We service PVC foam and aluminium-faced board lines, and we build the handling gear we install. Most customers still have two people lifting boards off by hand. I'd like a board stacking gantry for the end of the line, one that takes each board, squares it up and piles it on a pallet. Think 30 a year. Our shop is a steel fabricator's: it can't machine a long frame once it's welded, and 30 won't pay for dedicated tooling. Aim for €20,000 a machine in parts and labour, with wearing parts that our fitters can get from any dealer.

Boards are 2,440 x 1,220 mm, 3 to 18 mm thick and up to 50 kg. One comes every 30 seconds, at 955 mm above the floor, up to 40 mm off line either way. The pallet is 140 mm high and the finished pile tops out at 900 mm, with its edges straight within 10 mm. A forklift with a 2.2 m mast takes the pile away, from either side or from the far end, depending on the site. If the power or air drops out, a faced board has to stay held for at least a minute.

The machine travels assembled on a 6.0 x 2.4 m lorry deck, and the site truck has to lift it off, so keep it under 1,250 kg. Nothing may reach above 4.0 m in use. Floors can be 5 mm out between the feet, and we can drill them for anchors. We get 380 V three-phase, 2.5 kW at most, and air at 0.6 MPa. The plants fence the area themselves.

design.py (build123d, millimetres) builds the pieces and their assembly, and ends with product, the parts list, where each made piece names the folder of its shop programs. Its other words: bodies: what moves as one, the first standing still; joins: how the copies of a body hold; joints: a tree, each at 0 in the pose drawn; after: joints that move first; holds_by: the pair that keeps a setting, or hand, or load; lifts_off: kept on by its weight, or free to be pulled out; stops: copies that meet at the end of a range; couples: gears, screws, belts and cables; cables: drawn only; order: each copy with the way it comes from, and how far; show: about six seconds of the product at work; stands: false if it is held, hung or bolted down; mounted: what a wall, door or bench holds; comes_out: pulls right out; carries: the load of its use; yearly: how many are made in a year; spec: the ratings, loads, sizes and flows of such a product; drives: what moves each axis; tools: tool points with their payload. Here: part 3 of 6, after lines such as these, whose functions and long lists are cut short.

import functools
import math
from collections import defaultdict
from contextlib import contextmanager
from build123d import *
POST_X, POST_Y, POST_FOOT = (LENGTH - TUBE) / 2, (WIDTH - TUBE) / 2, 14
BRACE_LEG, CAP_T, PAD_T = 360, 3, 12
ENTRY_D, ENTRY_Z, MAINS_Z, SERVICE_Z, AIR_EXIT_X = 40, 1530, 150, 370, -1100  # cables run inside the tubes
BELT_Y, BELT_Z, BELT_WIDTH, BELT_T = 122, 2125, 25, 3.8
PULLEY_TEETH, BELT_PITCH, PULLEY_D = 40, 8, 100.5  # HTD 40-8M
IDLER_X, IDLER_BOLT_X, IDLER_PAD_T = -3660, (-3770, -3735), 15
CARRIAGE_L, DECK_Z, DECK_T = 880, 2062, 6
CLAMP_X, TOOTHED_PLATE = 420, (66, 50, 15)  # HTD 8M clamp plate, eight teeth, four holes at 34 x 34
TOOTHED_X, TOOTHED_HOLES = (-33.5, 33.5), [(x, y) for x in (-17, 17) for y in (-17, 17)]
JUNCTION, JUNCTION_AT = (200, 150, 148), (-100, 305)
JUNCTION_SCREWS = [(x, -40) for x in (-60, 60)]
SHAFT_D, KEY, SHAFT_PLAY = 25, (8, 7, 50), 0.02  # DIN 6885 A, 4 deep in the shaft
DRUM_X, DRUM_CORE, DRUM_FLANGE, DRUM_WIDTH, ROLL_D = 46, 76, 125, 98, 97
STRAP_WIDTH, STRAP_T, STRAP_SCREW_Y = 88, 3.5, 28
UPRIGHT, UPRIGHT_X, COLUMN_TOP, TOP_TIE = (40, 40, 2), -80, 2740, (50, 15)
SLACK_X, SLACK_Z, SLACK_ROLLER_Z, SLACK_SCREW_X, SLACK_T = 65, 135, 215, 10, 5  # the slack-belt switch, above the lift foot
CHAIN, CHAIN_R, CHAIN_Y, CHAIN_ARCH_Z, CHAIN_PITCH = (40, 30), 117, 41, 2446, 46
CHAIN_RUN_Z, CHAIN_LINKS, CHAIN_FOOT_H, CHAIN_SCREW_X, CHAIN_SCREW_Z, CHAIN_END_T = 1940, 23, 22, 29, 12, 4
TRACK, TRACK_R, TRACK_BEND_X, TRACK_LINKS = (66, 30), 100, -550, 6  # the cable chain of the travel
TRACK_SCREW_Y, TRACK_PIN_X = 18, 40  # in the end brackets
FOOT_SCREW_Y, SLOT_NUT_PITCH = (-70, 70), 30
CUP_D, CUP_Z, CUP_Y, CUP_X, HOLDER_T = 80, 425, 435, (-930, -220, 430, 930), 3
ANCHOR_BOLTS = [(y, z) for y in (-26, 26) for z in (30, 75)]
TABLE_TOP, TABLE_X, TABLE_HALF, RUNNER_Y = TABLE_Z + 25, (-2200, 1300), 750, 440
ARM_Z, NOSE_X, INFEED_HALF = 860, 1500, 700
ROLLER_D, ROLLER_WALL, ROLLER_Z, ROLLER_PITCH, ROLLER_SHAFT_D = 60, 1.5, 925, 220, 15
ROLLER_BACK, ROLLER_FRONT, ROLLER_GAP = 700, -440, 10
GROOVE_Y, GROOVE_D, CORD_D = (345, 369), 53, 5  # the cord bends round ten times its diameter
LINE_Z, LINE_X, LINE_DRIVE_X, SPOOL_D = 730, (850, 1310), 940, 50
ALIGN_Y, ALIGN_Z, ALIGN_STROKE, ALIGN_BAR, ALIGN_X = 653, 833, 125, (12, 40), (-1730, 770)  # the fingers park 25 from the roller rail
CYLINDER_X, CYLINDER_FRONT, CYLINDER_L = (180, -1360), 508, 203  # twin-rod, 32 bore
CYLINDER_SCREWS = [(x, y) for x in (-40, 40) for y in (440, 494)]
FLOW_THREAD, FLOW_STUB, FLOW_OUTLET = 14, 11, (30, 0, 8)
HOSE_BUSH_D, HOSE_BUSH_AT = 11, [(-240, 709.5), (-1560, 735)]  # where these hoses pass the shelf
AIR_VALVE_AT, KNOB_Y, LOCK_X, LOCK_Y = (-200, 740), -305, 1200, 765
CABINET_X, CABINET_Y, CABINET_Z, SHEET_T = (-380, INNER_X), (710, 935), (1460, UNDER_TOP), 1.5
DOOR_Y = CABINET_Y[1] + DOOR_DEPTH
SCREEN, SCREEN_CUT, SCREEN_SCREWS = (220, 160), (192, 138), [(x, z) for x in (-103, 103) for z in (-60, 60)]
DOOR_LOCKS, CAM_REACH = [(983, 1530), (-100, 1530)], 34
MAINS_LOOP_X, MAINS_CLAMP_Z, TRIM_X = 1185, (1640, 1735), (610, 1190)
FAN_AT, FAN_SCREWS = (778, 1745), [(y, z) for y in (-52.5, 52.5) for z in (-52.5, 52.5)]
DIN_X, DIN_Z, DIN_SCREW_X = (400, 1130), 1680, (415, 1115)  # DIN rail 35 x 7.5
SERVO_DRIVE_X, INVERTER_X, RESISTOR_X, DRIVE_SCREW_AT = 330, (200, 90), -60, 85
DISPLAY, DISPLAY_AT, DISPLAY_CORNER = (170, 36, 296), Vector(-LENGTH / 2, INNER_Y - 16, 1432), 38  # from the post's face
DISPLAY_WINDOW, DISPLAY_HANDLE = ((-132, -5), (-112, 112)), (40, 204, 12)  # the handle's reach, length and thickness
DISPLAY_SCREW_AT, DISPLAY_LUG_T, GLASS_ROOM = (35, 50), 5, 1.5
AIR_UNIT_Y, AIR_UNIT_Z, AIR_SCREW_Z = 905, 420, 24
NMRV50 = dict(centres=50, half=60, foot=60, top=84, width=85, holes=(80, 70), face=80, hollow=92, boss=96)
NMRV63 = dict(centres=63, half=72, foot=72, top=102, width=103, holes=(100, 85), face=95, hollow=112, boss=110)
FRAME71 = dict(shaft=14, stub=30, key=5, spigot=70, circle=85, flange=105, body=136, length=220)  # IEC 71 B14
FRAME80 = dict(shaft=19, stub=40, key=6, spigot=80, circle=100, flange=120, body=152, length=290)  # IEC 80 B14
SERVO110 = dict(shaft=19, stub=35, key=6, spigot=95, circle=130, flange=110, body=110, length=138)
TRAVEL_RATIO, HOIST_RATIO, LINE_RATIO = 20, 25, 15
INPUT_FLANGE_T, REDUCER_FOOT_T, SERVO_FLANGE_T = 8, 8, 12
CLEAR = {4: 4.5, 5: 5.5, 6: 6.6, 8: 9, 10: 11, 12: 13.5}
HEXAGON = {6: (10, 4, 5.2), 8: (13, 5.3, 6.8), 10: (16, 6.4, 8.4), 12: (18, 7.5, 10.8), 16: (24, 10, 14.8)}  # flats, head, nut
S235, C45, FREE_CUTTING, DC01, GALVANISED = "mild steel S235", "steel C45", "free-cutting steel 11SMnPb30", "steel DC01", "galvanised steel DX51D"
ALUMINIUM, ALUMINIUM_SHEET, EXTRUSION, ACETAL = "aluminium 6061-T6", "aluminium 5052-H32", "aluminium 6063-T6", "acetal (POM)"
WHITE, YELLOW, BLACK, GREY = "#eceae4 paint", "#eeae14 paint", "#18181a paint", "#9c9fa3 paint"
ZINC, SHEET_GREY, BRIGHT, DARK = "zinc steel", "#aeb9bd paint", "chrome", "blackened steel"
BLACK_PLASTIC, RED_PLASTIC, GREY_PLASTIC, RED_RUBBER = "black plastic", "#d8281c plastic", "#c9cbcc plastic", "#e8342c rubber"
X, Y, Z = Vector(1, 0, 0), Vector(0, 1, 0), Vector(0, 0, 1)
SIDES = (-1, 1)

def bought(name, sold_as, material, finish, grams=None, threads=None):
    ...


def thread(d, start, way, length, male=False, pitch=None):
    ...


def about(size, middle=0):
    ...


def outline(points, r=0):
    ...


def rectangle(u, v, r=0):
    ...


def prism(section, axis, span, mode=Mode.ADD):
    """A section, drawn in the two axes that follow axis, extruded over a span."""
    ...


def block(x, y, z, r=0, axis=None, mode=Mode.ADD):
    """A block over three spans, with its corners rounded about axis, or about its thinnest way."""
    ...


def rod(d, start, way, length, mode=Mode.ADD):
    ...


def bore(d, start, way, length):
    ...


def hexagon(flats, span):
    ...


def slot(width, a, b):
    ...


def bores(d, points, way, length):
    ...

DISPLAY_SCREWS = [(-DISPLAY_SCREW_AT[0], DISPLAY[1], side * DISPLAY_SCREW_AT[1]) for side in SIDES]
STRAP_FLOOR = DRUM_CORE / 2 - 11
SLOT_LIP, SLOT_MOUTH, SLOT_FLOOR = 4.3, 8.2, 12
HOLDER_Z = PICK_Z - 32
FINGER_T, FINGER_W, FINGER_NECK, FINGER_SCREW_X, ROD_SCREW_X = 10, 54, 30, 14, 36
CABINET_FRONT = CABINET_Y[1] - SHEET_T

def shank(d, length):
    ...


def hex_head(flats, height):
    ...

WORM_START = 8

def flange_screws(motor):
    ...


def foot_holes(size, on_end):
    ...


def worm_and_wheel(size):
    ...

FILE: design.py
def reducer_case(size, motor, on_end=False):
    half, foot, top, w, z, face = size["half"], size["foot"], size["top"], size["width"] / 2, size["centres"], size["face"]
    (worm, wheel), slot_half = worm_and_wheel(size), HEXAGON[8][0] / 2 + 0.2
    with BuildPart() as part:
        block((8 - half, half - 8), (10 - w, w - 10), (8 - foot, top - 8), 14, "Y")
        for side in SIDES:
            block((-half, half), (side * (w - 15), side * w), (-foot, top), 9, "Y")
            block((17 - half, half - 17), (side * (w - 8), side * w), (17 - foot, top - 17), 10, "Y", Mode.SUBTRACT)
        for y in (-0.3 * w, 0, 0.3 * w):  # cooling ribs
            block((2 - half, half - 2), about(4, y), (2 - foot, top - 2), 12, "Y")
        rod(size["boss"], (0, -w, 0), Y, 2 * w)
        rod(worm + 24, (-face, 0, z), X, face + half)
        if motor is SERVO110:
            block((-face, INPUT_FLANGE_T - face), about(motor["flange"]), about(motor["flange"], z), 6)
        else:
            rod(motor["flange"], (-face, 0, z), X, INPUT_FLANGE_T)
        for side in SIDES:
            bore(62, (0, side * w, 0), -side * Y, 2)  # lip seals
        bore(40.1, (0, -w, 0), Y, 2 * w)
        bore(wheel + 0.6, (0, -12.1, 0), Y, 24.2)
        bore(worm + 0.1, (WORM_START - 0.1 - face, 0, z), X, face + 35.2 - WORM_START)
        bore(motor["shaft"] + 5.5, (-face, 0, z), X, WORM_START)
        bore(motor["spigot"] + 0.05, (-face, 0, z), X, 3.5)
        bores(8 if motor is SERVO110 else CLEAR[6], [(-face, u, z + v) for u, v in flange_screws(motor)], X, INPUT_FLANGE_T)
        with BuildSketch(mode=Mode.PRIVATE) as reliefs:  # room for the flange bolts and a spanner
            add([slot(15, (u, z + v), (2 * u, z + v)) for u, v in flange_screws(motor)])
        prism(reliefs.sketch, "X", (INPUT_FLANGE_T - face, INPUT_FLANGE_T + 22 - face), Mode.SUBTRACT)
        for point, way in foot_holes(size, on_end):  # through holes, each with a slot that keeps its nut from turning
            bore(8.5, point, way, REDUCER_FOOT_T)
            middle, across = point + way * (REDUCER_FOOT_T + 10), Y.cross(way)
            low, high = middle - way * 10 - across * slot_half, middle + way * 10 + across * slot_half
            block((low.X, high.X), about(18, point.Y), (low.Z, high.Z), mode=Mode.SUBTRACT)
    return part.part


def reducer_wheel(size):
    length = size["hollow"]
    with BuildPart() as part:
        rod(40, (0, -length / 2, 0), Y, length)
        rod(worm_and_wheel(size)[1], (0, -12, 0), Y, 24)
        bore(SHAFT_D, (0, -length / 2, 0), Y, length)  # 25 H8, 8 mm key
        block(about(KEY[0]), about(length), (0, SHAFT_D / 2 + 3.3), mode=Mode.SUBTRACT)
    return part.part


def reducer_worm(size, motor):
    x, z = -size["face"], size["centres"]
    with BuildPart() as part:
        rod(worm_and_wheel(size)[0], (x + WORM_START, 0, z), X, 35 - WORM_START - x)
        bore(motor["shaft"], (x, 0, z), X, motor["stub"] + 1)
        block((x, x + motor["stub"] + 1), about(motor["key"]), (z, z + motor["shaft"] / 2 + 2.5), mode=Mode.SUBTRACT)
    return part.part


# A motor's flange face is x = 0, and its shaft points to +x.
def motor_room(motor):
    rod(motor["spigot"], (0, 0, 0), X, 3)
    bore(motor["shaft"] + 0.1, (20 - motor["length"], 0, 0), X, motor["length"])
    bore(0.5 * motor["body"] + 0.6, (-30 + 0.1, 0, 0), -X, 0.45 * motor["length"] + 0.2)


def motor_rotor(motor):
    with BuildPart() as part:
        rod(motor["shaft"], (21 - motor["length"], 0, 0), X, motor["length"] - 21 + motor["stub"])
        rod(0.5 * motor["body"], (-30, 0, 0), -X, 0.45 * motor["length"])
        block((6, motor["stub"] - 2), about(motor["key"]), (0, motor["shaft"] / 2 + 2), axis="X")
    return part.part


def induction_motor(motor, box_way):
    d, length = motor["body"], motor["length"]
    finned = 0.5 * length
    with BuildPart() as part:
        rod(motor["flange"], (0, 0, 0), -X, 14)
        rod(d - 26, (-12, 0, 0), -X, length - 30)
        with BuildSketch(Plane.YZ.offset(-22)):
            with PolarLocations(d / 2 - 9, 24):
                Rectangle(14, 3.5)
        extrude(amount=-finned)
        rod(d, (-22 - finned, 0, 0), -X, length - 22 - finned)  # cowl over fan and brake
        fillet(part.edges().filter_by(GeomType.CIRCLE).sort_by(Axis.X)[0], 20)
        with BuildSketch(Plane.YZ.offset(-length)):  # air slots
            with GridLocations(0, 11, 1, 7):
                Rectangle(0.5 * d, 5)
        extrude(amount=3, mode=Mode.SUBTRACT)
        box = (about(92), (d / 2 - 20, d / 2 + 42))
        block((-122, -24), *box[::box_way], 8, "Z" if box_way > 0 else "Y")  # terminal box
        motor_room(motor)
        bores(6, [(0, u, v) for u, v in flange_screws(motor)], -X, 11)
    return part.part


def motor_threads(motor):
    return [thread(6, (0, u, v), -X, 11) for u, v in flange_screws(motor)]


TRAVEL_MOTOR = "AC servo motor 110 frame, 400 V 750 W, 2.4 Nm 3000 rpm, absolute encoder, 24 V brake"
HOIST_MOTOR = "brake motor IEC 80 B14, 380 V 750 W 1400 rpm, spring brake 8 Nm, 1024-line encoder under the cowl, IP55"
LINE_MOTOR = "three-phase motor IEC 71 B14, 380 V 370 W 1400 rpm, IP55"
TRAVEL_REDUCER, HOIST_REDUCER, LINE_REDUCER = f"worm reducer NMRV050 {TRAVEL_RATIO}:1", f"worm reducer NMRV063 {HOIST_RATIO}:1", f"worm reducer NMRV050 {LINE_RATIO}:1"
CAST_GREY = "#b4b6ba paint"


@bought("Travel motor", TRAVEL_MOTOR, "aluminium A380", "#34353a paint", 3900)
def make_travel_motor():
    a, length = SERVO110["body"], SERVO110["length"]
    with BuildPart() as part:
        block((-SERVO_FLANGE_T, 0), about(a), about(a), 6, "X")
        block((-104, -SERVO_FLANGE_T), about(a - 4), about(a - 4), 22, "X")
        bores(CLEAR[8], [(0, u, v) for u, v in flange_screws(SERVO110)], -X, SERVO_FLANGE_T)
        bores(16, [(-SERVO_FLANGE_T, u, v) for u, v in flange_screws(SERVO110)], -X, 104)
        rod(92, (-104, 0, 0), -X, length - 104)  # encoder cap
        fillet(part.edges().filter_by(GeomType.CIRCLE).sort_by(Axis.X)[0], 14)
        rod(26, (-80, 0, -40), -Z, 32)  # power and brake plug
        rod(20, (-116, 0, -30), -Z, 34)  # encoder plug
        motor_room(SERVO110)
    return part.part


@bought("Travel rotor", TRAVEL_MOTOR, C45, "steel", 1300)
def make_travel_rotor():
    return motor_rotor(SERVO110)


@bought("Travel reducer", TRAVEL_REDUCER, "aluminium A380", CAST_GREY, 2200,
        [thread(8, (-NMRV50["face"], u, NMRV50["centres"] + v), X, INPUT_FLANGE_T) for u, v in flange_screws(SERVO110)])
def make_travel_reducer():
    return reducer_case(NMRV50, SERVO110, True)


@bought("Travel worm", TRAVEL_REDUCER, "case-hardening steel 16MnCr5", "steel", 450)
def make_travel_worm():
    return reducer_worm(NMRV50, SERVO110)


@bought("Travel worm wheel", TRAVEL_REDUCER, "phosphor bronze", DARK, 950)
def make_travel_worm_wheel():
    return reducer_wheel(NMRV50)


@bought("Hoist motor", HOIST_MOTOR, "aluminium A380", GREY, 9500, motor_threads(FRAME80))
def make_hoist_motor():
    return induction_motor(FRAME80, 1)


@bought("Hoist rotor", HOIST_MOTOR, C45, "steel", 3500)
def make_hoist_rotor():
    return motor_rotor(FRAME80)


@bought("Hoist reducer", HOIST_REDUCER, "aluminium A380", CAST_GREY, 3900)
def make_hoist_reducer():
    return reducer_case(NMRV63, FRAME80)


@bought("Hoist worm", HOIST_REDUCER, "case-hardening steel 16MnCr5", "steel", 800)
def make_hoist_worm():
    return reducer_worm(NMRV63, FRAME80)


@bought("Hoist worm wheel", HOIST_REDUCER, "phosphor bronze", DARK, 1500)
def make_hoist_worm_wheel():
    return reducer_wheel(NMRV63)


@bought("Line motor", LINE_MOTOR, "aluminium A380", "#34353a paint", 4300, motor_threads(FRAME71))
def make_line_motor():
    return induction_motor(FRAME71, -1)


@bought("Line rotor", LINE_MOTOR, C45, "steel", 1800)
def make_line_rotor():
    return motor_rotor(FRAME71)


@bought("Line reducer", LINE_REDUCER, "aluminium A380", CAST_GREY, 2100)
def make_line_reducer():
    return reducer_case(NMRV50, FRAME71)


@bought("Line worm", LINE_REDUCER, "case-hardening steel 16MnCr5", "steel", 450)
def make_line_worm():
    return reducer_worm(NMRV50, FRAME71)


@bought("Line worm wheel", LINE_REDUCER, "phosphor bronze", DARK, 950)
def make_line_worm_wheel():
    return reducer_wheel(NMRV50)


# ---------------------------------------------------------------- conveyor rollers, belts and chains
def conveyor_roller(front):
    """One steel tube with two rolled grooves and pressed-in bearing housings; z runs from the front rail."""
    r, ends, bed = ROLLER_D / 2, (ROLLER_GAP, ROLLER_BACK - front - ROLLER_GAP), 4
    beds = [((GROOVE_D - CORD_D) / 2 + bed, y - front) for y in GROOVE_Y]
    with BuildSketch(mode=Mode.PRIVATE) as wall:
        add(rectangle((r - ROLLER_WALL, r), ends))
        add([slot(2 * (bed + ROLLER_WALL), at, (r + bed, at[1])) for at in beds])
        add([slot(2 * bed, at, (r + bed, at[1])) for at in beds], mode=Mode.SUBTRACT)
        add(rectangle((r, 2 * r), ends), mode=Mode.SUBTRACT)
        for end, way in zip(ends, (1, -1)):
            add(rectangle((ROLLER_SHAFT_D / 2 + 0.02, r - ROLLER_WALL), sorted((end + 2 * way, end + 16 * way))))
    with BuildPart() as part:
        revolve(Plane.XZ * wall.sketch, Axis.Z)
    return part.part


def roller_shaft(front):
    length = ROLLER_BACK - front
    with BuildPart() as part:
        rod(ROLLER_SHAFT_D, (0, 0, 0), Z, length)
        for end, way in ((0, Z), (length, -Z)):
            rod(20, Z * end + way * 2, way, ROLLER_GAP - 0.1)  # the bearing's inner ring and seal
            bore(8, Z * end, way, 18)
    return part.part


def shaft_threads(front):
    return [thread(8, (0, 0, 0), Z, 18), thread(8, (0, 0, ROLLER_BACK - front), -Z, 18)]


ROLLER, INFEED_ROLLER = (f"conveyor roller 60 x 1.5, {ROLLER_BACK - front} between frames, two grooves, 6202 bearings, shaft 15 tapped M8" for front in (ROLLER_FRONT, -INFEED_HALF))


@bought("Roller", ROLLER, S235, BRIGHT, 2620)
def make_roller():
    return conveyor_roller(ROLLER_FRONT)


@bought("Roller shaft", ROLLER, S235, ZINC, 1590, shaft_threads(ROLLER_FRONT))
def make_roller_shaft():
    return roller_shaft(ROLLER_FRONT)


@bought("Infeed roller", INFEED_ROLLER, S235, BRIGHT, 3180)
def make_infeed_roller():
    return conveyor_roller(-INFEED_HALF)


@bought("Infeed shaft", INFEED_ROLLER, S235, ZINC, 1950, shaft_threads(-INFEED_HALF))
def make_infeed_shaft():
    return roller_shaft(-INFEED_HALF)


COUPLING_D, COUPLING_L, COUPLING_SCREW_Z = 45, 60, 16


@bought("Coupling", "rigid sleeve coupling 45 x 60, bore 25, for two set screws M8", C45, DARK, 510, [thread(8, (COUPLING_D / 2, 0, side * COUPLING_SCREW_Z), -X, 10) for side in SIDES])
def make_coupling():
    with BuildPart() as part:
        rod(COUPLING_D, (0, 0, -COUPLING_L / 2), Z, COUPLING_L)
        bore(SHAFT_D, (0, 0, -COUPLING_L / 2), Z, COUPLING_L)
        bores(8, [(0, 0, side * COUPLING_SCREW_Z) for side in SIDES], X, COUPLING_D)
    return part.part


PULLEY_SCREW_Z = -26


@bought("Drive pulley", "timing pulley HTD 40-8M, 28 between flanges, bore 25 with keyway", ALUMINIUM, "aluminium", 750, [thread(8, (30, 0, PULLEY_SCREW_Z), -X, 14)])
def make_drive_pulley():
    face = BELT_WIDTH + 3
    with BuildPart() as part:
        with BuildSketch(Plane.XY.offset(-face / 2)):
            Circle(PULLEY_D / 2)
            with PolarLocations(PULLEY_D / 2 - 0.8, PULLEY_TEETH):
                Circle(2.6, mode=Mode.SUBTRACT)
        extrude(amount=face)
        for side in SIDES:
            rod(PULLEY_D + 12, (0, 0, side * face / 2), side * Z, 1.5)
        rod(60, (0, 0, 0), -Z, 36)
        bore(SHAFT_D, (0, 0, -36), Z, 60)
        block((0, SHAFT_D / 2 + 3.3), about(KEY[0]), (-36, 20), mode=Mode.SUBTRACT)
        bore(8, (30, 0, PULLEY_SCREW_Z), -X, 18)
    return part.part


@bought("Travel belt", "open-ended polyurethane timing belt HTD 8M-25, steel cords", "TPU", "#d9d9d4 plastic")
def make_travel_belt():
    ends = (0, IDLER_X), (0, POST_X)
    with BuildPart() as part:
        prism(slot(PULLEY_D + 2 * BELT_T, *ends), "Y", about(BELT_WIDTH))
        prism(slot(PULLEY_D, *ends), "Y", about(BELT_WIDTH), Mode.SUBTRACT)
    return part.part


@bought("Toothed plate", "belt clamp plate HTD 8M for a 25 belt", ALUMINIUM, "aluminium")
def make_toothed_plate():
    length, width, t = TOOTHED_PLATE
    with BuildPart() as part:
        block(about(length), about(width), (0, t))
        bores(5.2, [(BELT_PITCH * (k - 3.5), -width / 2, t - 0.8) for k in range(8)], Y, width)
        bores(CLEAR[8], [(x, y, 0) for x, y in TOOTHED_HOLES], Z, t)
    return part.part


LIFTING_BELT = "flat lifting belt 88 x 3.5, rubber on polyester plies"
HALF_TURNS = [(168, -168), (0, -180), (180, -180), (0, -180), (180, -180), (0, -90)]


@bought("Lifting belt roll", LIFTING_BELT, "rubber NBR", RED_RUBBER)
def make_lifting_belt_roll():  # two and three quarter turns; the run that hangs from them is among the cables
    rise = (STRAP_T + 0.1) / 2
    with BuildPart() as part:
        with BuildSketch(Plane.XY.offset(-STRAP_WIDTH / 2)):
            with BuildLine():
                sides = [[CenterArc((-rise * (k % 2), 0), DRUM_CORE / 2 + rise * k + out, start, sweep) for k, (start, sweep) in enumerate(HALF_TURNS)] for out in (0, STRAP_T)]
                Line(sides[0][0] @ 0, sides[1][0] @ 0)
                Line(sides[0][-1] @ 1, sides[1][-1] @ 1)
            make_face()
        extrude(amount=STRAP_WIDTH, dir=Z)
        block((-STRAP_FLOOR - STRAP_T, -STRAP_FLOOR), (-8, 11), about(68))
        block((-DRUM_CORE / 2 - 1, -STRAP_FLOOR), (11 - STRAP_T, 11), about(68))
        for side in SIDES:
            bore(CLEAR[6], (-STRAP_FLOOR, 0, side * STRAP_SCREW_Y), -X, STRAP_T)
    return part.part


STRAP_END = SLACK_ROLLER_Z + 25


@bought("Lifting belt end", "end of the " + LIFTING_BELT, "rubber NBR", RED_RUBBER)
def make_lifting_belt_end():
    with BuildPart() as part:
        block(about(STRAP_T), about(STRAP_WIDTH), (0, STRAP_END))
        bores(CLEAR[8], [(-STRAP_T / 2, y, z) for y, z in ANCHOR_BOLTS], X, STRAP_T)
    return part.part


def cord(edges):
    runs = [Solid.sweep(Face(Wire.make_circle(CORD_D / 2, Plane(edge @ 0, z_dir=edge % 0))), edge) for edge in edges]
    with BuildPart() as part:
        add(runs[0].fuse(*runs[1:]))
    return part.part


@bought("Roller belt", "polyurethane round belt 5, welded in place at 550 for 10% stretch", "TPU", "#2b2b26 plastic")
def make_roller_belt():
    r, x = GROOVE_D / 2, -ROLLER_PITCH
    return cord([Edge.make_three_point_arc((0, 0, r), (r, 0, 0), (0, 0, -r)), Edge.make_line((0, 0, -r), (x, 0, -r)),
                 Edge.make_three_point_arc((x, 0, -r), (x - r, 0, 0), (x, 0, r)), Edge.make_line((x, 0, r), (0, 0, r))])


@bought("Line belt", "polyurethane round belt 5, welded in place at 508 for 10% stretch, with a quarter turn", "TPU", "#2b2b26 plastic")
def make_line_belt():
    r, s, z = GROOVE_D / 2, SPOOL_D / 2, LINE_Z - ROLLER_Z
    return cord([Edge.make_three_point_arc((-r, 0, 0), (0, 0, r), (r, 0, 0)), Edge.make_spline([(r, 0, 0), (0, s, z)], [-Z, -Z]),
                 Edge.make_three_point_arc((0, s, z), (0, 0, z - s), (0, -s, z)), Edge.make_spline([(0, -s, z), (-r, 0, 0)], [Z, Z])])


JUNCTION_TOP = DECK_Z + JUNCTION[2]
CHAIN_FIXED_Y = CHAIN_Y + 2 * CHAIN_R

def chain_links(size, pins):
    """Side plates and cross bars of a cable chain, whose pins lie in the plane of y and z."""
    (w, h), links = size, list(zip(pins, pins[1:]))
    for inset, layer in ((0, (w / 2 - 4, w / 2 - 1)), (4, (w / 2 - 1, w / 2))):
        with BuildSketch(mode=Mode.PRIVATE) as plates:
            add([slot(h - inset, a, b) for a, b in links])
            with Locations(*pins[1:]):
                Circle(4, mode=Mode.SUBTRACT)
        for side in SIDES:
            prism(plates.sketch, "X", sorted(side * x for x in layer))
    with BuildSketch(mode=Mode.PRIVATE) as bars:
        with Locations(*[Pos((a[0] + b[0]) / 2, (a[1] + b[1]) / 2) * Rot(0, 0, math.degrees(math.atan2(b[1] - a[1], b[0] - a[0]))) for a, b in links]):
            with GridLocations(0, h - 3, 1, 2):
                Rectangle(24, 2)
    prism(bars.sketch, "X", about(w - 8))


def arch(r):
    return [(r + r * math.cos(math.pi * k / 8), r * math.sin(math.pi * k / 8)) for k in range(9)]


LIFT_CHAIN = "cable chain 25 x 32, R117, 2200 long, with end brackets"


@bought("Lift chain", LIFT_CHAIN, "PA6", BLACK_PLASTIC, 200)
def make_lift_chain():  # its arch, which rises by half the lift; the legs that grow and shrink are among the cables
    with BuildPart() as part:
        chain_links(CHAIN, [*arch(CHAIN_R), (0, -CHAIN_PITCH)])
    return part.part


@bought("Lift chain foot", LIFT_CHAIN, "PA6", BLACK_PLASTIC, 30)
def make_lift_chain_foot():  # the fixed end bracket
    w, h = CHAIN
    with BuildPart() as part:
        block(about(w + 36), about(h + 4), (0, CHAIN_END_T), 3)
        block(about(w), about(h), (0, CHAIN_FOOT_H), 2, "Z")
        block(about(w - 8), about(h - 5), (0, CHAIN_FOOT_H), mode=Mode.SUBTRACT)
        bores(CLEAR[5], [(side * CHAIN_SCREW_X, 0, 0) for side in SIDES], Z, CHAIN_END_T)
    return part.part


@bought("Lift chain run", LIFT_CHAIN, "PA6", BLACK_PLASTIC, 520)
def make_lift_chain_run():  # the links that always lie along the upright, and the moving end bracket
    (w, h), back = CHAIN, UPRIGHT[1] / 2 + 5 - CHAIN_Y
    with BuildPart() as part:
        chain_links(CHAIN, [(0, CHAIN_PITCH * (k + 1)) for k in range(CHAIN_LINKS, -1, -1)])
        block(about(w), (back, back + CHAIN_END_T), (-25, CHAIN_PITCH))
        for side in SIDES:
            block((side * (w / 2 - 4), side * w / 2), (back, h / 2), (10, CHAIN_PITCH - 6))
        bores(CLEAR[5], [(0, back, side * CHAIN_SCREW_Z) for side in SIDES], Y, CHAIN_END_T)
    return part.part


@bought("Travel chain", "cable chain 25 x 58, R100, 2550 long", "PA6", BLACK_PLASTIC, 340)
def make_travel_chain():  # its bend, which rolls along the tray; the straight runs are among the cables
    with BuildPart() as part:
        chain_links(TRACK, [(2 * TRACK_R, -CHAIN_PITCH), *arch(TRACK_R), *[(0, -CHAIN_PITCH * (k + 1)) for k in range(TRACK_LINKS)]])
    return part.part


@bought("Travel chain end", "end bracket for a cable chain 25 x 58", "PA6", BLACK_PLASTIC, 40)
def make_travel_chain_end():
    w, h = TRACK
    with BuildPart() as part:
        block((-25, TRACK_PIN_X), about(w - 3), (0, CHAIN_END_T))  # its sole lies between the tray's bends
        for side in SIDES:
            wall = sorted((side * (w / 2 - 4), side * w / 2))
            prism(slot(h - 3, (h / 2, 0), (h / 2, TRACK_PIN_X)), "Y", wall)
            bore(8, (TRACK_PIN_X, wall[0], h / 2), Y, 4)
            bore(CLEAR[6], (0, side * TRACK_SCREW_Y, 0), Z, CHAIN_END_T)
    return part.part


CHAIN_ON_BOX = (UPRIGHT_X - JUNCTION_AT[0], CHAIN_FIXED_Y - JUNCTION_AT[1])
JUNCTION_THREADS = [thread(6, (x, y, 0), Z, 12) for x, y in JUNCTION_SCREWS] + [thread(5, (CHAIN_ON_BOX[0] + side * CHAIN_SCREW_X, CHAIN_ON_BOX[1], JUNCTION[2]), -Z, 10) for side in SIDES]


JUNCTION_UNIT, TERMINALS_X = "terminal box 200 x 150 x 148 with brass inserts, clamping cable entries and 20 double-deck terminals on a top-hat rail", (-80, 35)


@bought("Terminal strip", JUNCTION_UNIT, "PA6 V0", GREY_PLASTIC, 350)
def make_terminal_strip():
    with BuildPart() as part:
        block(TERMINALS_X, about(72), (17, 55), 3, "X")
        block(TERMINALS_X, about(27.4), (17, 21.55), mode=Mode.SUBTRACT)
        block(TERMINALS_X, about(35.1), (20.45, 21.55), mode=Mode.SUBTRACT)
    return part.part


@bought("Junction box", JUNCTION_UNIT, "ABS V0", "#e4e2de plastic", 750, JUNCTION_THREADS)
def make_junction_box():
    l, w, h = JUNCTION
    with BuildPart() as part:
        block(about(l), about(w), (0, h), 8, "Z")
        block(about(l - 8), about(w - 8), (14, h - 12), 4, "Z", Mode.SUBTRACT)
        block(TERMINALS_X, about(27), (14, 20.5))  # the rail and its end brackets
        block(TERMINALS_X, about(35), (20.5, 21.5))
        for x, side in zip(TERMINALS_X, SIDES):
            block((x, x + side * 6), about(44), (14, 28))
        block(about(l + 2), about(1.5, w / 2 - 18), (h - 1, h + 1), mode=Mode.SUBTRACT)  # the lid's seam
        block(about(32, CHAIN_ON_BOX[0]), about(25, CHAIN_ON_BOX[1]), (h - 12, h), 3, "Z", Mode.SUBTRACT)
        block((l / 2 - 4, l / 2), about(50, 20), about(20, 40), 8, "X", Mode.SUBTRACT)  # cable entries
        block((-75, -20), (-w / 2, 4 - w / 2), about(26, 85), 8, "Y", Mode.SUBTRACT)
        for hole in JUNCTION_THREADS:
            bore(hole["d"], hole["from"], Z if hole["d"] == 6 else -Z, math.dist(hole["from"], hole["to"]))
    return part.part


# ---------------------------------------------------------------- air
STEM_FOOT = CUP_Z + 24 - HOLDER_Z
STEM_TOP = 66


@bought("Cup stem", "spring plunger M16x1, 25 stroke, with push-in fitting for 8 mm hose", "brass C360", "nickel", 160,
        [thread(16, (0, 0, 0), Z, 30, True, 1), thread(10, (0, 0, STEM_FOOT), Z, 9)])
def make_cup_stem():
    with BuildPart() as part:
        extrude(*hexagon(22, (-6, 0)))
        rod(16, (0, 0, 0), Z, 30)
        rod(13, (0, 0, STEM_FOOT), Z, STEM_TOP - STEM_FOOT)
        with Locations(*[(0, 0, -10 - 4.5 * k) for k in range(7)]):  # the spring
            Torus(7, 1.2)
        extrude(*hexagon(17, (STEM_FOOT, STEM_FOOT + 12)))
        bore(10, (0, 0, STEM_FOOT), Z, 9)
        bore(5, (0, 0, STEM_FOOT), Z, STEM_TOP - STEM_FOOT)
    return part.part


@bought("Stem nut", "lock nut M16x1", "brass C360", "nickel", 10, [thread(16, (0, 0, 0), Z, 6, pitch=1)])
def make_stem_nut():
    with BuildPart() as part:
        hex_head(22, 6)
        bore(16, (0, 0, 0), Z, 6)
    return part.part


@bought("Suction cup", "flat suction cup 80, non-marking, stud M10", "silicone", "#55565c rubber", 70, [thread(10, (0, 0, 24), Z, 8, True)])
def make_suction_cup():
    r = CUP_D / 2
    with BuildPart() as part:
        revolve(Plane.XZ * outline([(r, 0), (r, 1.5), (25, 11), (11, 15), (11, 24), (5, 24), (5, 32), (2.5, 32), (2.5, 8), (24, 6), (r - 3, 0)]), Axis.Z)
    return part.part


@bought("Slot nut", "double T-slot nut, slot 8, 2 x M8", S235, ZINC, 25, [thread(8, (side * SLOT_NUT_PITCH / 2, 0, -SLOT_LIP), -Z, 10.5 - SLOT_LIP) for side in SIDES])
def make_slot_nut():
    with BuildPart() as part:
        prism(outline([(-9.7, -SLOT_LIP), (-9.7, -7), (-6.2, -10.5), (6.2, -10.5), (9.7, -7), (9.7, -SLOT_LIP)]), "X", about(48))
        for side in SIDES:
            bore(8, (side * SLOT_NUT_PITCH / 2, 0, 0), -Z, 11)
    return part.part


@bought("Ejector", "compact vacuum ejector, 24 V, with check valve, reservoir port, latching cup valve, blow-off and vacuum switch", ALUMINIUM, BLACK_PLASTIC, 260,
        [thread(4, (side * 30, 0, 0), Z, 9) for side in SIDES])
def make_ejector():
    with BuildPart() as part:
        block(about(90), about(24), (0, 48), 2, "Y")
        for x in (-28, -8):  # valves
            block(about(16, x), about(20), (48, 78), 2, "Z")
        block((12, 42), about(22), (48, 68), 2, "Z")  # switch
        for side in SIDES:
            bore(4, (side * 30, 0, 0), Z, 9)
    return part.part


PORT_L = 20


@bought("Port fitting", "push-in fitting M10x1 for 6 mm hose, with seal", "brass C360", "nickel", 12, [thread(10, (0, 0, 0), -Z, 6, True, 1)])
def make_port_fitting():
    with BuildPart() as part:
        hex_head(13, 7)
        rod(12, (0, 0, 0), Z, PORT_L)
        rod(10, (0, 0, 0), -Z, 6)
        bore(4, (0, 0, -6), Z, PORT_L + 6)
        bore(6, (0, 0, PORT_L), -Z, 14)
    return part.part


@bought("Flow control", "bulkhead elbow M14x1 with flow control, push-in for 8 mm hose", "brass C360", BLACK_PLASTIC, 45, [thread(FLOW_THREAD, (0, 0, 0), -Z, FLOW_STUB, True, 1)])
def make_flow_control():  # set so that both ends of the aligner move in step
    reach, _, height = FLOW_OUTLET
    with BuildPart() as part:
        rod(24, (0, 0, 0), Z, 2 * height)
        rod(14, (0, 0, 2 * height), Z, 10)  # knob
        rod(14, (0, 0, height), X, reach)
        rod(FLOW_THREAD, (0, 0, 0), -Z, FLOW_STUB)
        bore(8, FLOW_OUTLET, -X, reach + 5)
        bore(8, (0, 0, -FLOW_STUB), Z, FLOW_STUB)
        bore(5, (0, 0, 0), Z, height)
    return part.part


@bought("Flow control nut", "lock nut M14x1", "brass C360", "nickel", 5, [thread(FLOW_THREAD, (0, 0, 0), Z, 5, pitch=1)])
def make_flow_control_nut():
    with BuildPart() as part:
        hex_head(19, 5)
        bore(FLOW_THREAD, (0, 0, 0), Z, 5)
    return part.part


@bought("Hose bush", "snap bushing for an 11 hole", "PA6", BLACK_PLASTIC)
def make_hose_bush():
    with BuildPart() as part:
        rod(HOSE_BUSH_D + 2, (0, 0, 0), Z, 1.5)
        rod(HOSE_BUSH_D + 0.04, (0, 0, 0), -Z, 6)
        bore(HOSE_BUSH_D - 2.5, (0, 0, -6), Z, 7.5)
    return part.part


CYLINDER = "twin-rod air cylinder TN32 x 125, with a reed switch at each end"
PISTON_Y = CYLINDER_FRONT - 30


@bought("Cylinder", CYLINDER, ALUMINIUM, "aluminium", 1250, [thread(6, (x, y, -21), Z, 12) for x, y in CYLINDER_SCREWS])
def make_cylinder():
    with BuildPart() as part:
        block(about(96), (CYLINDER_FRONT - CYLINDER_L, CYLINDER_FRONT), about(42), 3, "Y")
        for side in SIDES:
            bore(32, (side * 18, PISTON_Y, 0), -Y, ALIGN_STROKE + 20)
            bore(16.08, (side * 18, PISTON_Y, 0), Y, CYLINDER_FRONT - PISTON_Y)
        for y in (PISTON_Y - 10, PISTON_Y - 10 - ALIGN_STROKE):  # reed switches
            block(about(8, 40), about(26, y), (21, 26), 1)
        for x, y in CYLINDER_SCREWS:
            bore(6, (x, y, -21), Z, 12)
    return part.part


@bought("Cylinder rods", CYLINDER, C45, BRIGHT, 830, [thread(6, (side * ROD_SCREW_X, ALIGN_Y, 0), -Y, 14) for side in SIDES])
def make_cylinder_rods():
    with BuildPart() as part:
        block(about(94), (ALIGN_Y - 17, ALIGN_Y), about(38), 3)
        for side in SIDES:
            rod(16, (side * 18, PISTON_Y, 0), Y, ALIGN_Y - 10 - PISTON_Y)
            rod(31.92, (side * 18, PISTON_Y, 0), -Y, 20)
            bore(6, (side * ROD_SCREW_X, ALIGN_Y, 0), -Y, 14)
    return part.part


def solenoid_valve():
    with BuildPart() as part:
        block(about(70), (0, 24), about(36), 2)
        block((35, 80), (0, 24), (-14, 30), 4)  # coil and plug
        for side in SIDES:
            bore(4, (side * 20, 0, 0), Y, 10)
    return part.part


@bought("Aligner valve", "solenoid valve 5/2, G1/4, 24 V 3 W, with an exhaust throttle and a regulator set to 0.3 MPa", ALUMINIUM, BLACK_PLASTIC, 220, [thread(4, (side * 20, 0, 0), Y, 10) for side in SIDES])
def make_aligner_valve():
    return solenoid_valve()


@bought("Dump valve", "safety exhaust valve 3/2, normally shut, G1/4, 24 V 3 W, with soft start and spool monitor", ALUMINIUM, BLACK_PLASTIC, 240, [thread(4, (side * 20, 0, 0), Y, 10) for side in SIDES])
def make_dump_valve():
    return solenoid_valve()


AIR_UNIT = "filter-regulator G1/4 with gauge, pressure switch, shut-off valve and outlet tee"


@bought("Air unit", AIR_UNIT, ALUMINIUM, BLACK_PLASTIC, 520)
def make_air_unit():
    with BuildPart() as part:
        block((0, 3), about(78), (-10, AIR_SCREW_Z + 12), 3)
        block((3, 56), about(44), (-22, 18), 4, "Z")
        rod(34, (32, 0, 18), Z, 26)  # knob
        rod(38, (56, 0, 0), X, 16)  # gauge
        for side in SIDES:
            rod(17, (32, side * 22, 0), side * Y, 14)  # G1/4 ports
            bore(CLEAR[5], (0, side * 30, AIR_SCREW_Z), X, 3)
    return part.part


@bought("Air bowl", AIR_UNIT, "PC", "#8c8e92 plastic", 90)
def make_air_bowl():
    with BuildPart() as part:
        rod(38, (32, 0, -22), -Z, 90)
        fillet(part.edges().sort_by(Axis.Z)[0], 12)
        rod(12, (32, 0, -112), -Z, 62)
    return part.part


@bought("Air valve handle", AIR_UNIT, "PA6", RED_PLASTIC, 30)
def make_air_valve_handle():
    with BuildPart() as part:
        block((38, 46), (-10, 62), about(16, -166), 3)
    return part.part


LOCK_REACH = LOCK_Y + PAD_T - TABLE_HALF + 8


@bought("Lock screw", "star knob screw M10x40, dog point 7 x 5", S235, BLACK_PLASTIC, 50, [thread(10, (0, 0, 0), Z, LOCK_REACH, True)])
def make_lock_screw():
    with BuildPart() as part:
        with BuildSketch(Plane.XY.offset(LOCK_REACH + 10)):
            Circle(25)
            with PolarLocations(29, 7):
                Circle(9, mode=Mode.SUBTRACT)
        extrude(amount=14)
        rod(20, (0, 0, LOCK_REACH), Z, 10)
        rod(10, (0, 0, 0), Z, LOCK_REACH)
        rod(7, (0, 0, 0), -Z, 5)
    return part.part


@bought("Pull knob", "ball knob 45 with stud M8x62", "bakelite", BLACK_PLASTIC, 95, [thread(8, (0, 0, 0), -Z, 62, True)])
def make_pull_knob():
    with BuildPart() as part:
        with Locations((0, 0, 40)):
            Sphere(22.5)
        rod(18, (0, 0, 0), Z, 24)
        shank(8, 62)
    return part.part


# ---------------------------------------------------------------- electrics
# Panel devices stand on z = 0 with an M22 barrel through the sheet.
BARREL = [thread(22, (0, 0, 0), -Z, 14, True, 1.5)]


def barrel(collar):
    rod(22, (0, 0, 0), -Z, 14)
    rod(collar, (0, 0, 0), Z, 6)


@bought("Isolator plate", "load isolator 3-pole 380 V 25 A, lockable, handle", "PC V0", "#f0a818 plastic", 40, BARREL)
def make_isolator_plate():
    with BuildPart() as part:
        barrel(30)
        block(about(72), about(72), (0, 14), 8)
    return part.part


@bought("Isolator knob", "load isolator 3-pole 380 V 25 A, lockable, handle", "PC V0", RED_PLASTIC, 30)
def make_isolator_knob():
    with BuildPart() as part:
        rod(58, (0, 0, 14), Z, 14)
        block(about(14), about(62), (28, 46), 5, "Z")
    return part.part


@bought("Selector", "selector switch 22 mm, hand / auto", "PA6", BLACK_PLASTIC, 30, BARREL)
def make_selector():
    with BuildPart() as part:
        barrel(30)
        block(about(8), about(28), (6, 24), 3, "Z")
    return part.part


@bought("Stop button", "push button 22 mm, red, lit", "PA6", RED_PLASTIC, 30, BARREL)
def make_stop_button():
    with BuildPart() as part:
        barrel(32)
        rod(25, (0, 0, 6), Z, 8)
    return part.part


@bought("Emergency stop", "emergency stop 22 mm, 40 mushroom, twist release", "PA6", RED_PLASTIC, 45, BARREL)
def make_emergency_stop():
    with BuildPart() as part:
        barrel(30)
        rod(22, (0, 0, 6), Z, 12)
        rod(40, (0, 0, 18), Z, 12)
        fillet(part.edges().sort_by(Axis.Z)[-1], 6)
    return part.part


DOOR_LOCK, CAM_Z = "quarter-turn cabinet lock 22 mm, grip 16.5", CABINET_FRONT - DOOR_Y


@bought("Door lock", DOOR_LOCK, "zinc", BLACK, 35, BARREL)
def make_door_lock():
    with BuildPart() as part:
        barrel(28)
        bore(14, (0, 0, -14), Z, 20)
        bore(18, (0, 0, 2), Z, 4)
    return part.part


@bought("Lock insert", DOOR_LOCK, "zinc", BLACK, 20, [thread(6, (0, 0, CAM_Z - 2.8), Z, 12)])
def make_lock_insert():
    with BuildPart() as part:
        rod(13.9, (0, 0, CAM_Z), Z, 6 - CAM_Z)
        rod(17.9, (0, 0, 2.05), Z, 3.95)
        block(about(8), about(8), (CAM_Z - 2.8, CAM_Z), axis="Z")
        block(about(2), about(14), (3, 6), mode=Mode.SUBTRACT)
        bore(6, (0, 0, CAM_Z - 2.8), Z, 12)
    return part.part


def back_nut(size, depth):
    """What screws onto a barrel from behind; the sheet's inner face is z = 0."""
    block(about(size[0]), about(size[1]), (-depth, 0), 3, "Z")
    bore(22, (0, 0, 0), -Z, 13.5)


BACK_NUT = [thread(22, (0, 0, 0), -Z, 13.5, pitch=1.5)]


@bought("Contact block", "contact block 2 NC + 1 NO, 24 V, with ring nut", "PA6-GF30 V0", GREY_PLASTIC, 40, BACK_NUT)
def make_contact_block():
    with BuildPart() as part:
        back_nut((30, 40), 48)
    return part.part


@bought("Isolator switch", "load isolator 3-pole 380 V 25 A, switch body with earth terminal", "PA6-GF30 V0", GREY_PLASTIC, 150, BACK_NUT)
def make_isolator_switch():
    with BuildPart() as part:
        back_nut((52, 60), 62)
    return part.part


@bought("Lock nut", "ring nut M22x1.5", "zinc", ZINC, 6, [thread(22, (0, 0, 0), Z, 5, pitch=1.5)])
def make_lock_nut():
    with BuildPart() as part:
        hex_head(27, 5)
        bore(22, (0, 0, 0), Z, 5)
    return part.part


@bought("Lock cam", "flat cam 34 with a lead-in, for an 8 square", S235, ZINC, 20)
def make_lock_cam():
    with BuildPart() as part:
        prism(outline([(-3, -10), (-3, 10), (-1.5, 10), (0, 5), (0, -5), (-1.5, -10)]), "Y", (-CAM_REACH, 10))
        block(about(8.1), about(8.1), (-3, 0), mode=Mode.SUBTRACT)
    return part.part


TOUCH_SCREEN = "touch screen 7 inch, 24 V 8 W"


@bought("Touch screen", TOUCH_SCREEN, "ABS V0", BLACK_PLASTIC, 600, [thread(4, (x, 0, z), Y, 7) for x, z in SCREEN_SCREWS])
def make_touch_screen():
    with BuildPart() as part:
        block(about(SCREEN[0]), (0, 9), about(SCREEN[1]), 6)
        block(about(SCREEN_CUT[0] - 1), (-32, 0), about(SCREEN_CUT[1] - 1), 3)
        block(about(156), (7, 9), about(96), mode=Mode.SUBTRACT)
        for x, z in SCREEN_SCREWS:
            bore(4, (x, 0, z), Y, 7)
    return part.part


@bought("Screen glass", TOUCH_SCREEN, "glass", "#4a4d52 plastic", 60)
def make_screen_glass():
    with BuildPart() as part:
        block(about(156), (7, 8.5), about(96))
    return part.part


@bought("Fan", "filter fan 120 x 25, 24 V 4 W, with finger guard", "PBT-GF30 V0", BLACK_PLASTIC, 220, [thread(4, (0, y, z), X, 12) for y, z in FAN_SCREWS])
def make_fan():
    with BuildPart() as part:
        block((0, 25), about(120), about(120), 6)
        bore(112, (0, 0, 0), X, 21)
        rod(42, (2, 0, 0), X, 20)
        with Locations(*[Rot(360 / 7 * k, 0, 0) * Pos(11, 0, 36) * Rot(0, 0, 55) for k in range(7)]):  # blades
            Box(26, 1.5, 36)
        for z in (-46, -37, -28, 28, 37, 46):  # guard
            block((21, 25), about(2 * math.sqrt(52**2 - z**2)), about(5, z), mode=Mode.SUBTRACT)
        for y, z in FAN_SCREWS:
            bore(4, (0, y, z), X, 12)
    return part.part


@bought("Gland", "cable gland M20x1.5", "PA6", GREY_PLASTIC, 12, [thread(20, (0, 0, 0), -Z, 9, True, 1.5)])
def make_gland():
    with BuildPart() as part:
        hex_head(24, 5)
        rod(22, (0, 0, 5), Z, 19)
        rod(20, (0, 0, 0), -Z, 9)
        bore(13, (0, 0, -9), Z, 33)
    return part.part


@bought("Gland nut", "lock nut M20x1.5", "PA6", GREY_PLASTIC, 3, [thread(20, (0, 0, 0), Z, 6, pitch=1.5)])
def make_gland_nut():
    with BuildPart() as part:
        hex_head(26, 6)
        bore(20, (0, 0, 0), Z, 6)
    return part.part


@bought("Cable bush", "snap bushing for a 40 hole", "PA6", BLACK_PLASTIC, 4)
def make_cable_bush():
    with BuildPart() as part:
        rod(ENTRY_D + 5, (0, 0, 0), Z, 2)
        rod(ENTRY_D + 0.04, (0, 0, 0), -Z, 7)
        bore(ENTRY_D - 4, (0, 0, -7), Z, 9)
    return part.part


CLAMP_RISE = 10


@bought("Cable clamp", "weld stud M5 with nut and rubber-lined P-clip for a 12 cable", S235, ZINC, 12)
def make_cable_clamp():  # the cable runs along x
    with BuildPart() as part:
        block(about(12), (0, 22), (0, 3))
        rod(17, (-6, 0, CLAMP_RISE), X, 12)
        bore(12, (-6, 0, CLAMP_RISE), X, 12)
        rod(8, (0, 16, 0), Z, 8)
    return part.part


@bought("Edge trim", "clip-on edge trim for 1.5 sheet, with a steel core", "PVC", BLACK_PLASTIC)
def make_edge_trim():  # under the door's leads
    with BuildPart() as part:
        block(TRIM_X, about(SHEET_T + 4), (-2, 7), 1.5, "X")
        block(TRIM_X, about(SHEET_T - 0.04), (0, 7), mode=Mode.SUBTRACT)
    return part.part


@bought("Sensor box", "M12 distribution box, 8 ports, 24 V, IP67", "PA6 V0", BLACK_PLASTIC, 140, [thread(4, (side * 20, 0, 0), Y, 10) for side in SIDES])
def make_sensor_box():
    with BuildPart() as part:
        block(about(96), (0, 26), about(54), 5)
        bores(4, [(side * 20, 0, 0) for side in SIDES], Y, 10)
    return part.part


@bought("DIN rail", "top-hat rail 35 x 7.5, EN 60715", GALVANISED, ZINC)
def make_din_rail():
    half = [(0, 13.5), (6.5, 13.5), (6.5, 17.5), (7.5, 17.5), (7.5, 12.5), (1, 12.5)]
    with BuildPart() as part:
        prism(outline(half + [(u, -v) for u, v in half[::-1]]), "X", DIN_X)
        for x in DIN_SCREW_X:
            bore(CLEAR[4], (x, 0, 0), Y, 1)
    return part.part


def din_device(width, height, depth):
    """A module on the top-hat rail, from x = 0 on, with a row of terminals above and below its face."""
    with BuildPart() as part:
        block((0, width), (3, depth - 18), about(height), 2, "X")
        block((0, width), (3, depth), about(height - 36), 2, "X")
        block((0, width), (3, 7.55), about(27.4), mode=Mode.SUBTRACT)
        block((0, width), (6.45, 7.55), about(35.1), mode=Mode.SUBTRACT)
        count = max(2, round(width / 15))
        bores(5, [(width * (k + 0.5) / count, depth - 18, side * (height / 2 - 9)) for k in range(count) for side in SIDES], -Y, 5)
    return part.part


DIN_ROW = {"Terminals": (150, 56, 52), "PLC": (150, 90, 88), "Safety relay": (45, 99, 114), "Power supply": (40, 125, 116), "Contactor": (45, 80, 92), "Breaker": (54, 84, 76), "Control breaker": (54, 84, 76),
           "Brake contactor": (45, 60, 60), "Brake rectifier": (23, 84, 70)}


@bought("Terminals", "terminal strip, 24 triple-deck terminals and earth", "PA6 V0", GREY_PLASTIC, 300)
def make_terminals():
    return din_device(*DIN_ROW["Terminals"])


@bought("PLC", "PLC 24 V 10 W, 24 inputs, 16 transistor outputs, pulse output, analogue input, fieldbus", "ABS V0", "#3c3f44 plastic", 550)
def make_plc():
    return din_device(*DIN_ROW["PLC"])


@bought("Safety relay", "configurable safety relay, 10 two-channel inputs, 4 safe outputs, 24 V 4 W", "PA6 V0", "#f0c818 plastic", 300)
def make_safety_relay():
    return din_device(*DIN_ROW["Safety relay"])


@bought("Power supply", "power supply 380 V to 24 V 5 A", ALUMINIUM, "aluminium", 650)
def make_power_supply():
    return din_device(*DIN_ROW["Power supply"])


@bought("Contactor", "contactor 3-pole 380 V 12 A, coil 24 V", "PA6 V0", GREY_PLASTIC, 480)
def make_contactor():
    return din_device(*DIN_ROW["Contactor"])


@bought("Brake contactor", "miniature contactor 4-pole 380 V 6 A, mirror contact, coil 24 V", "PA6 V0", GREY_PLASTIC, 220)
def make_brake_contactor():
    return din_device(*DIN_ROW["Brake contactor"])


@bought("Brake rectifier", "fused brake rectifier 380 V to 170 V DC 1 A, with varistor", "PA6 V0", BLACK_PLASTIC, 90)
def make_brake_rectifier():
    return din_device(*DIN_ROW["Brake rectifier"])


@bought("Breaker", "circuit breaker 3-pole 380 V C16", "PA6 V0", "white plastic", 340)
def make_breaker():
    return din_device(*DIN_ROW["Breaker"])


@bought("Control breaker", "circuit breaker 3-pole 380 V C2", "PA6 V0", "white plastic", 340)
def make_control_breaker():
    return din_device(*DIN_ROW["Control breaker"])


@bought("Rail clamp", "end clamp for top-hat rail", "PA6 V0", GREY_PLASTIC, 12, [thread(4, (5, 7.55, 15), Y, 8)])
def make_rail_clamp():
    with BuildPart() as part:
        block((0, 10), (3, 15.55), about(46), 2, "X")
        block((0, 10), (3, 7.55), about(27.4), mode=Mode.SUBTRACT)
        block((0, 10), (6.45, 7.55), about(35.1), mode=Mode.SUBTRACT)
        bore(4, (5, 7, 15), Y, 10)
    return part.part


def panel_drive(width, depth):
    """A drive in book form: a finned heat sink with two screw lugs, and the case before it."""
    height = 2 * DRIVE_SCREW_AT - 20
    with BuildPart() as part:
        block(about(width), (0, 3), about(2 * DRIVE_SCREW_AT + 16), 3)
        block(about(width), (3, depth), about(height), 4, "Z")
        for k in range(-2, 3):
            block(about(6, k * width / 6), (6, min(36, depth - 4)), about(height), mode=Mode.SUBTRACT)
        for side in SIDES:
            bore(CLEAR[4], (0, 0, side * DRIVE_SCREW_AT), Y, 3)
    return part.part


@bought("Servo drive", "servo drive 380 V 750 W, 3 A rated, 8 A peak, safe torque off", "ABS V0", "#3c3f44 plastic", 1600)
def make_servo_drive():
    return panel_drive(70, 165)


@bought("Inverter", "inverter 380 V 750 W, 2.5 A rated, 4 A peak, safe torque off, encoder input, brake relay and chopper", "ABS V0", GREY_PLASTIC, 1100)
def make_inverter():
    return panel_drive(76, 135)


@bought("Braking resistor", "braking resistor 300 ohm 200 W, aluminium clad", ALUMINIUM, "aluminium", 450)
def make_braking_resistor():
    return panel_drive(60, 30)


COUNT_DISPLAY = "remote count display 24 V 4 W, in an aluminium case with handle and corner guards"
DISPLAY_CORNERS = [Vector(DISPLAY_CORNER / 2 - DISPLAY[0], 0, side * (DISPLAY[2] - DISPLAY_CORNER) / 2) for side in SIDES]


@bought("Count display", COUNT_DISPLAY, EXTRUSION, "#c8caca paint", 1300, [thread(5, at, -Y, 12) for at in DISPLAY_SCREWS])
def make_count_display():
    (width, depth, height), (reach, length, t) = DISPLAY, DISPLAY_HANDLE
    with BuildPart() as part:
        block((-width - reach, reach - width), (t, 2 * t), about(length), 2 * t)  # the bow handle
        block((t - width - reach, reach - width), (t, 2 * t), about(length - 2 * t), t, mode=Mode.SUBTRACT)
        block((-width, -1), (0, depth), about(height), 4, "Y")
        block(DISPLAY_WINDOW[0], (0, 3), DISPLAY_WINDOW[1], 4, mode=Mode.SUBTRACT)
        for at in DISPLAY_CORNERS:
            block(about(DISPLAY_CORNER, at.X), (0, depth), about(DISPLAY_CORNER, at.Z), mode=Mode.SUBTRACT)
        bores(5, DISPLAY_SCREWS, -Y, 12)
    return part.part


@bought("Display glass", COUNT_DISPLAY, "glass", "#303234 plastic", 160)
def make_display_glass():
    x, z = [(low + GLASS_ROOM, high - GLASS_ROOM) for low, high in DISPLAY_WINDOW]
    with BuildPart() as part:
        block(x, (1, 3), z, 3)
    return part.part


@bought("Display corner", COUNT_DISPLAY, "PA6", BLACK_PLASTIC, 30)
def make_display_corner():
    with BuildPart() as part:
        block(about(DISPLAY_CORNER), (-2, DISPLAY[1] + 2), about(DISPLAY_CORNER), 12, "Y")
    return part.part


# ---------------------------------------------------------------- where each copy goes, and in what order
# Each weldment is painted before anything is screwed to it. Screws and nuts on the carriage, the drives and the rollers get medium threadlocker.
places, bodies, joins, order = defaultdict(list), {"frame": []}, [], []
open_steps, open_body = [order], ["frame"]


def way_in(way, travel):
    """One straight move, or a list of moves from the place outward; a belt has no way, and is led round its wheels in place."""
    if way is None:
        return {"in_place": "wound"}
    return {"path": [list(move) for move in way]} if isinstance(way, list) else {"from": list(way), "travel": travel}


@contextmanager
def aside(group, way, travel=None):
    """Builds a group on the bench, then brings it in."""
    open_steps.append([])
    yield
    steps = open_steps.pop()
    open_steps[-1] += [{"group": group, "steps": steps}, {"put": ["@" + group], **way_in(way, travel)}]


@contextmanager
def on(body):
    open_body.append(body)
    yield
    open_body.pop()


def copy(make, at, body=None):
    piece = make if isinstance(make, str) else make.piece
    places[piece].append(at if isinstance(at, Location) else Pos(*at))
    name = f"{piece}-{len(places[piece])}"
    if (body := body or open_body[-1]) != "frame":
        bodies.setdefault(body, []).append(name)
    return name


def step(names, way, travel):
    open_steps[-1].append({"put": names, **way_in(way, travel)})
    return names


def put(make, at, way=Z, travel=130, weld=(), press=(), body=None):
    name = copy(make, at, body)
    step([name], way, travel)
    for how, others in (("weld", weld), ("press", press)):
        joins.extend([name, other, how] for other in ([others] if isinstance(others, str) else others))
    return name


def put_all(make, spots, way=Z, travel=130, body=None):
    return step([copy(make, at, body) for at in spots], way, travel)


def unit(parts, at, way, travel):
    """The parts of one bought unit, each with its body."""
    return step([copy(make, at, body) for make, body in parts], way, travel)
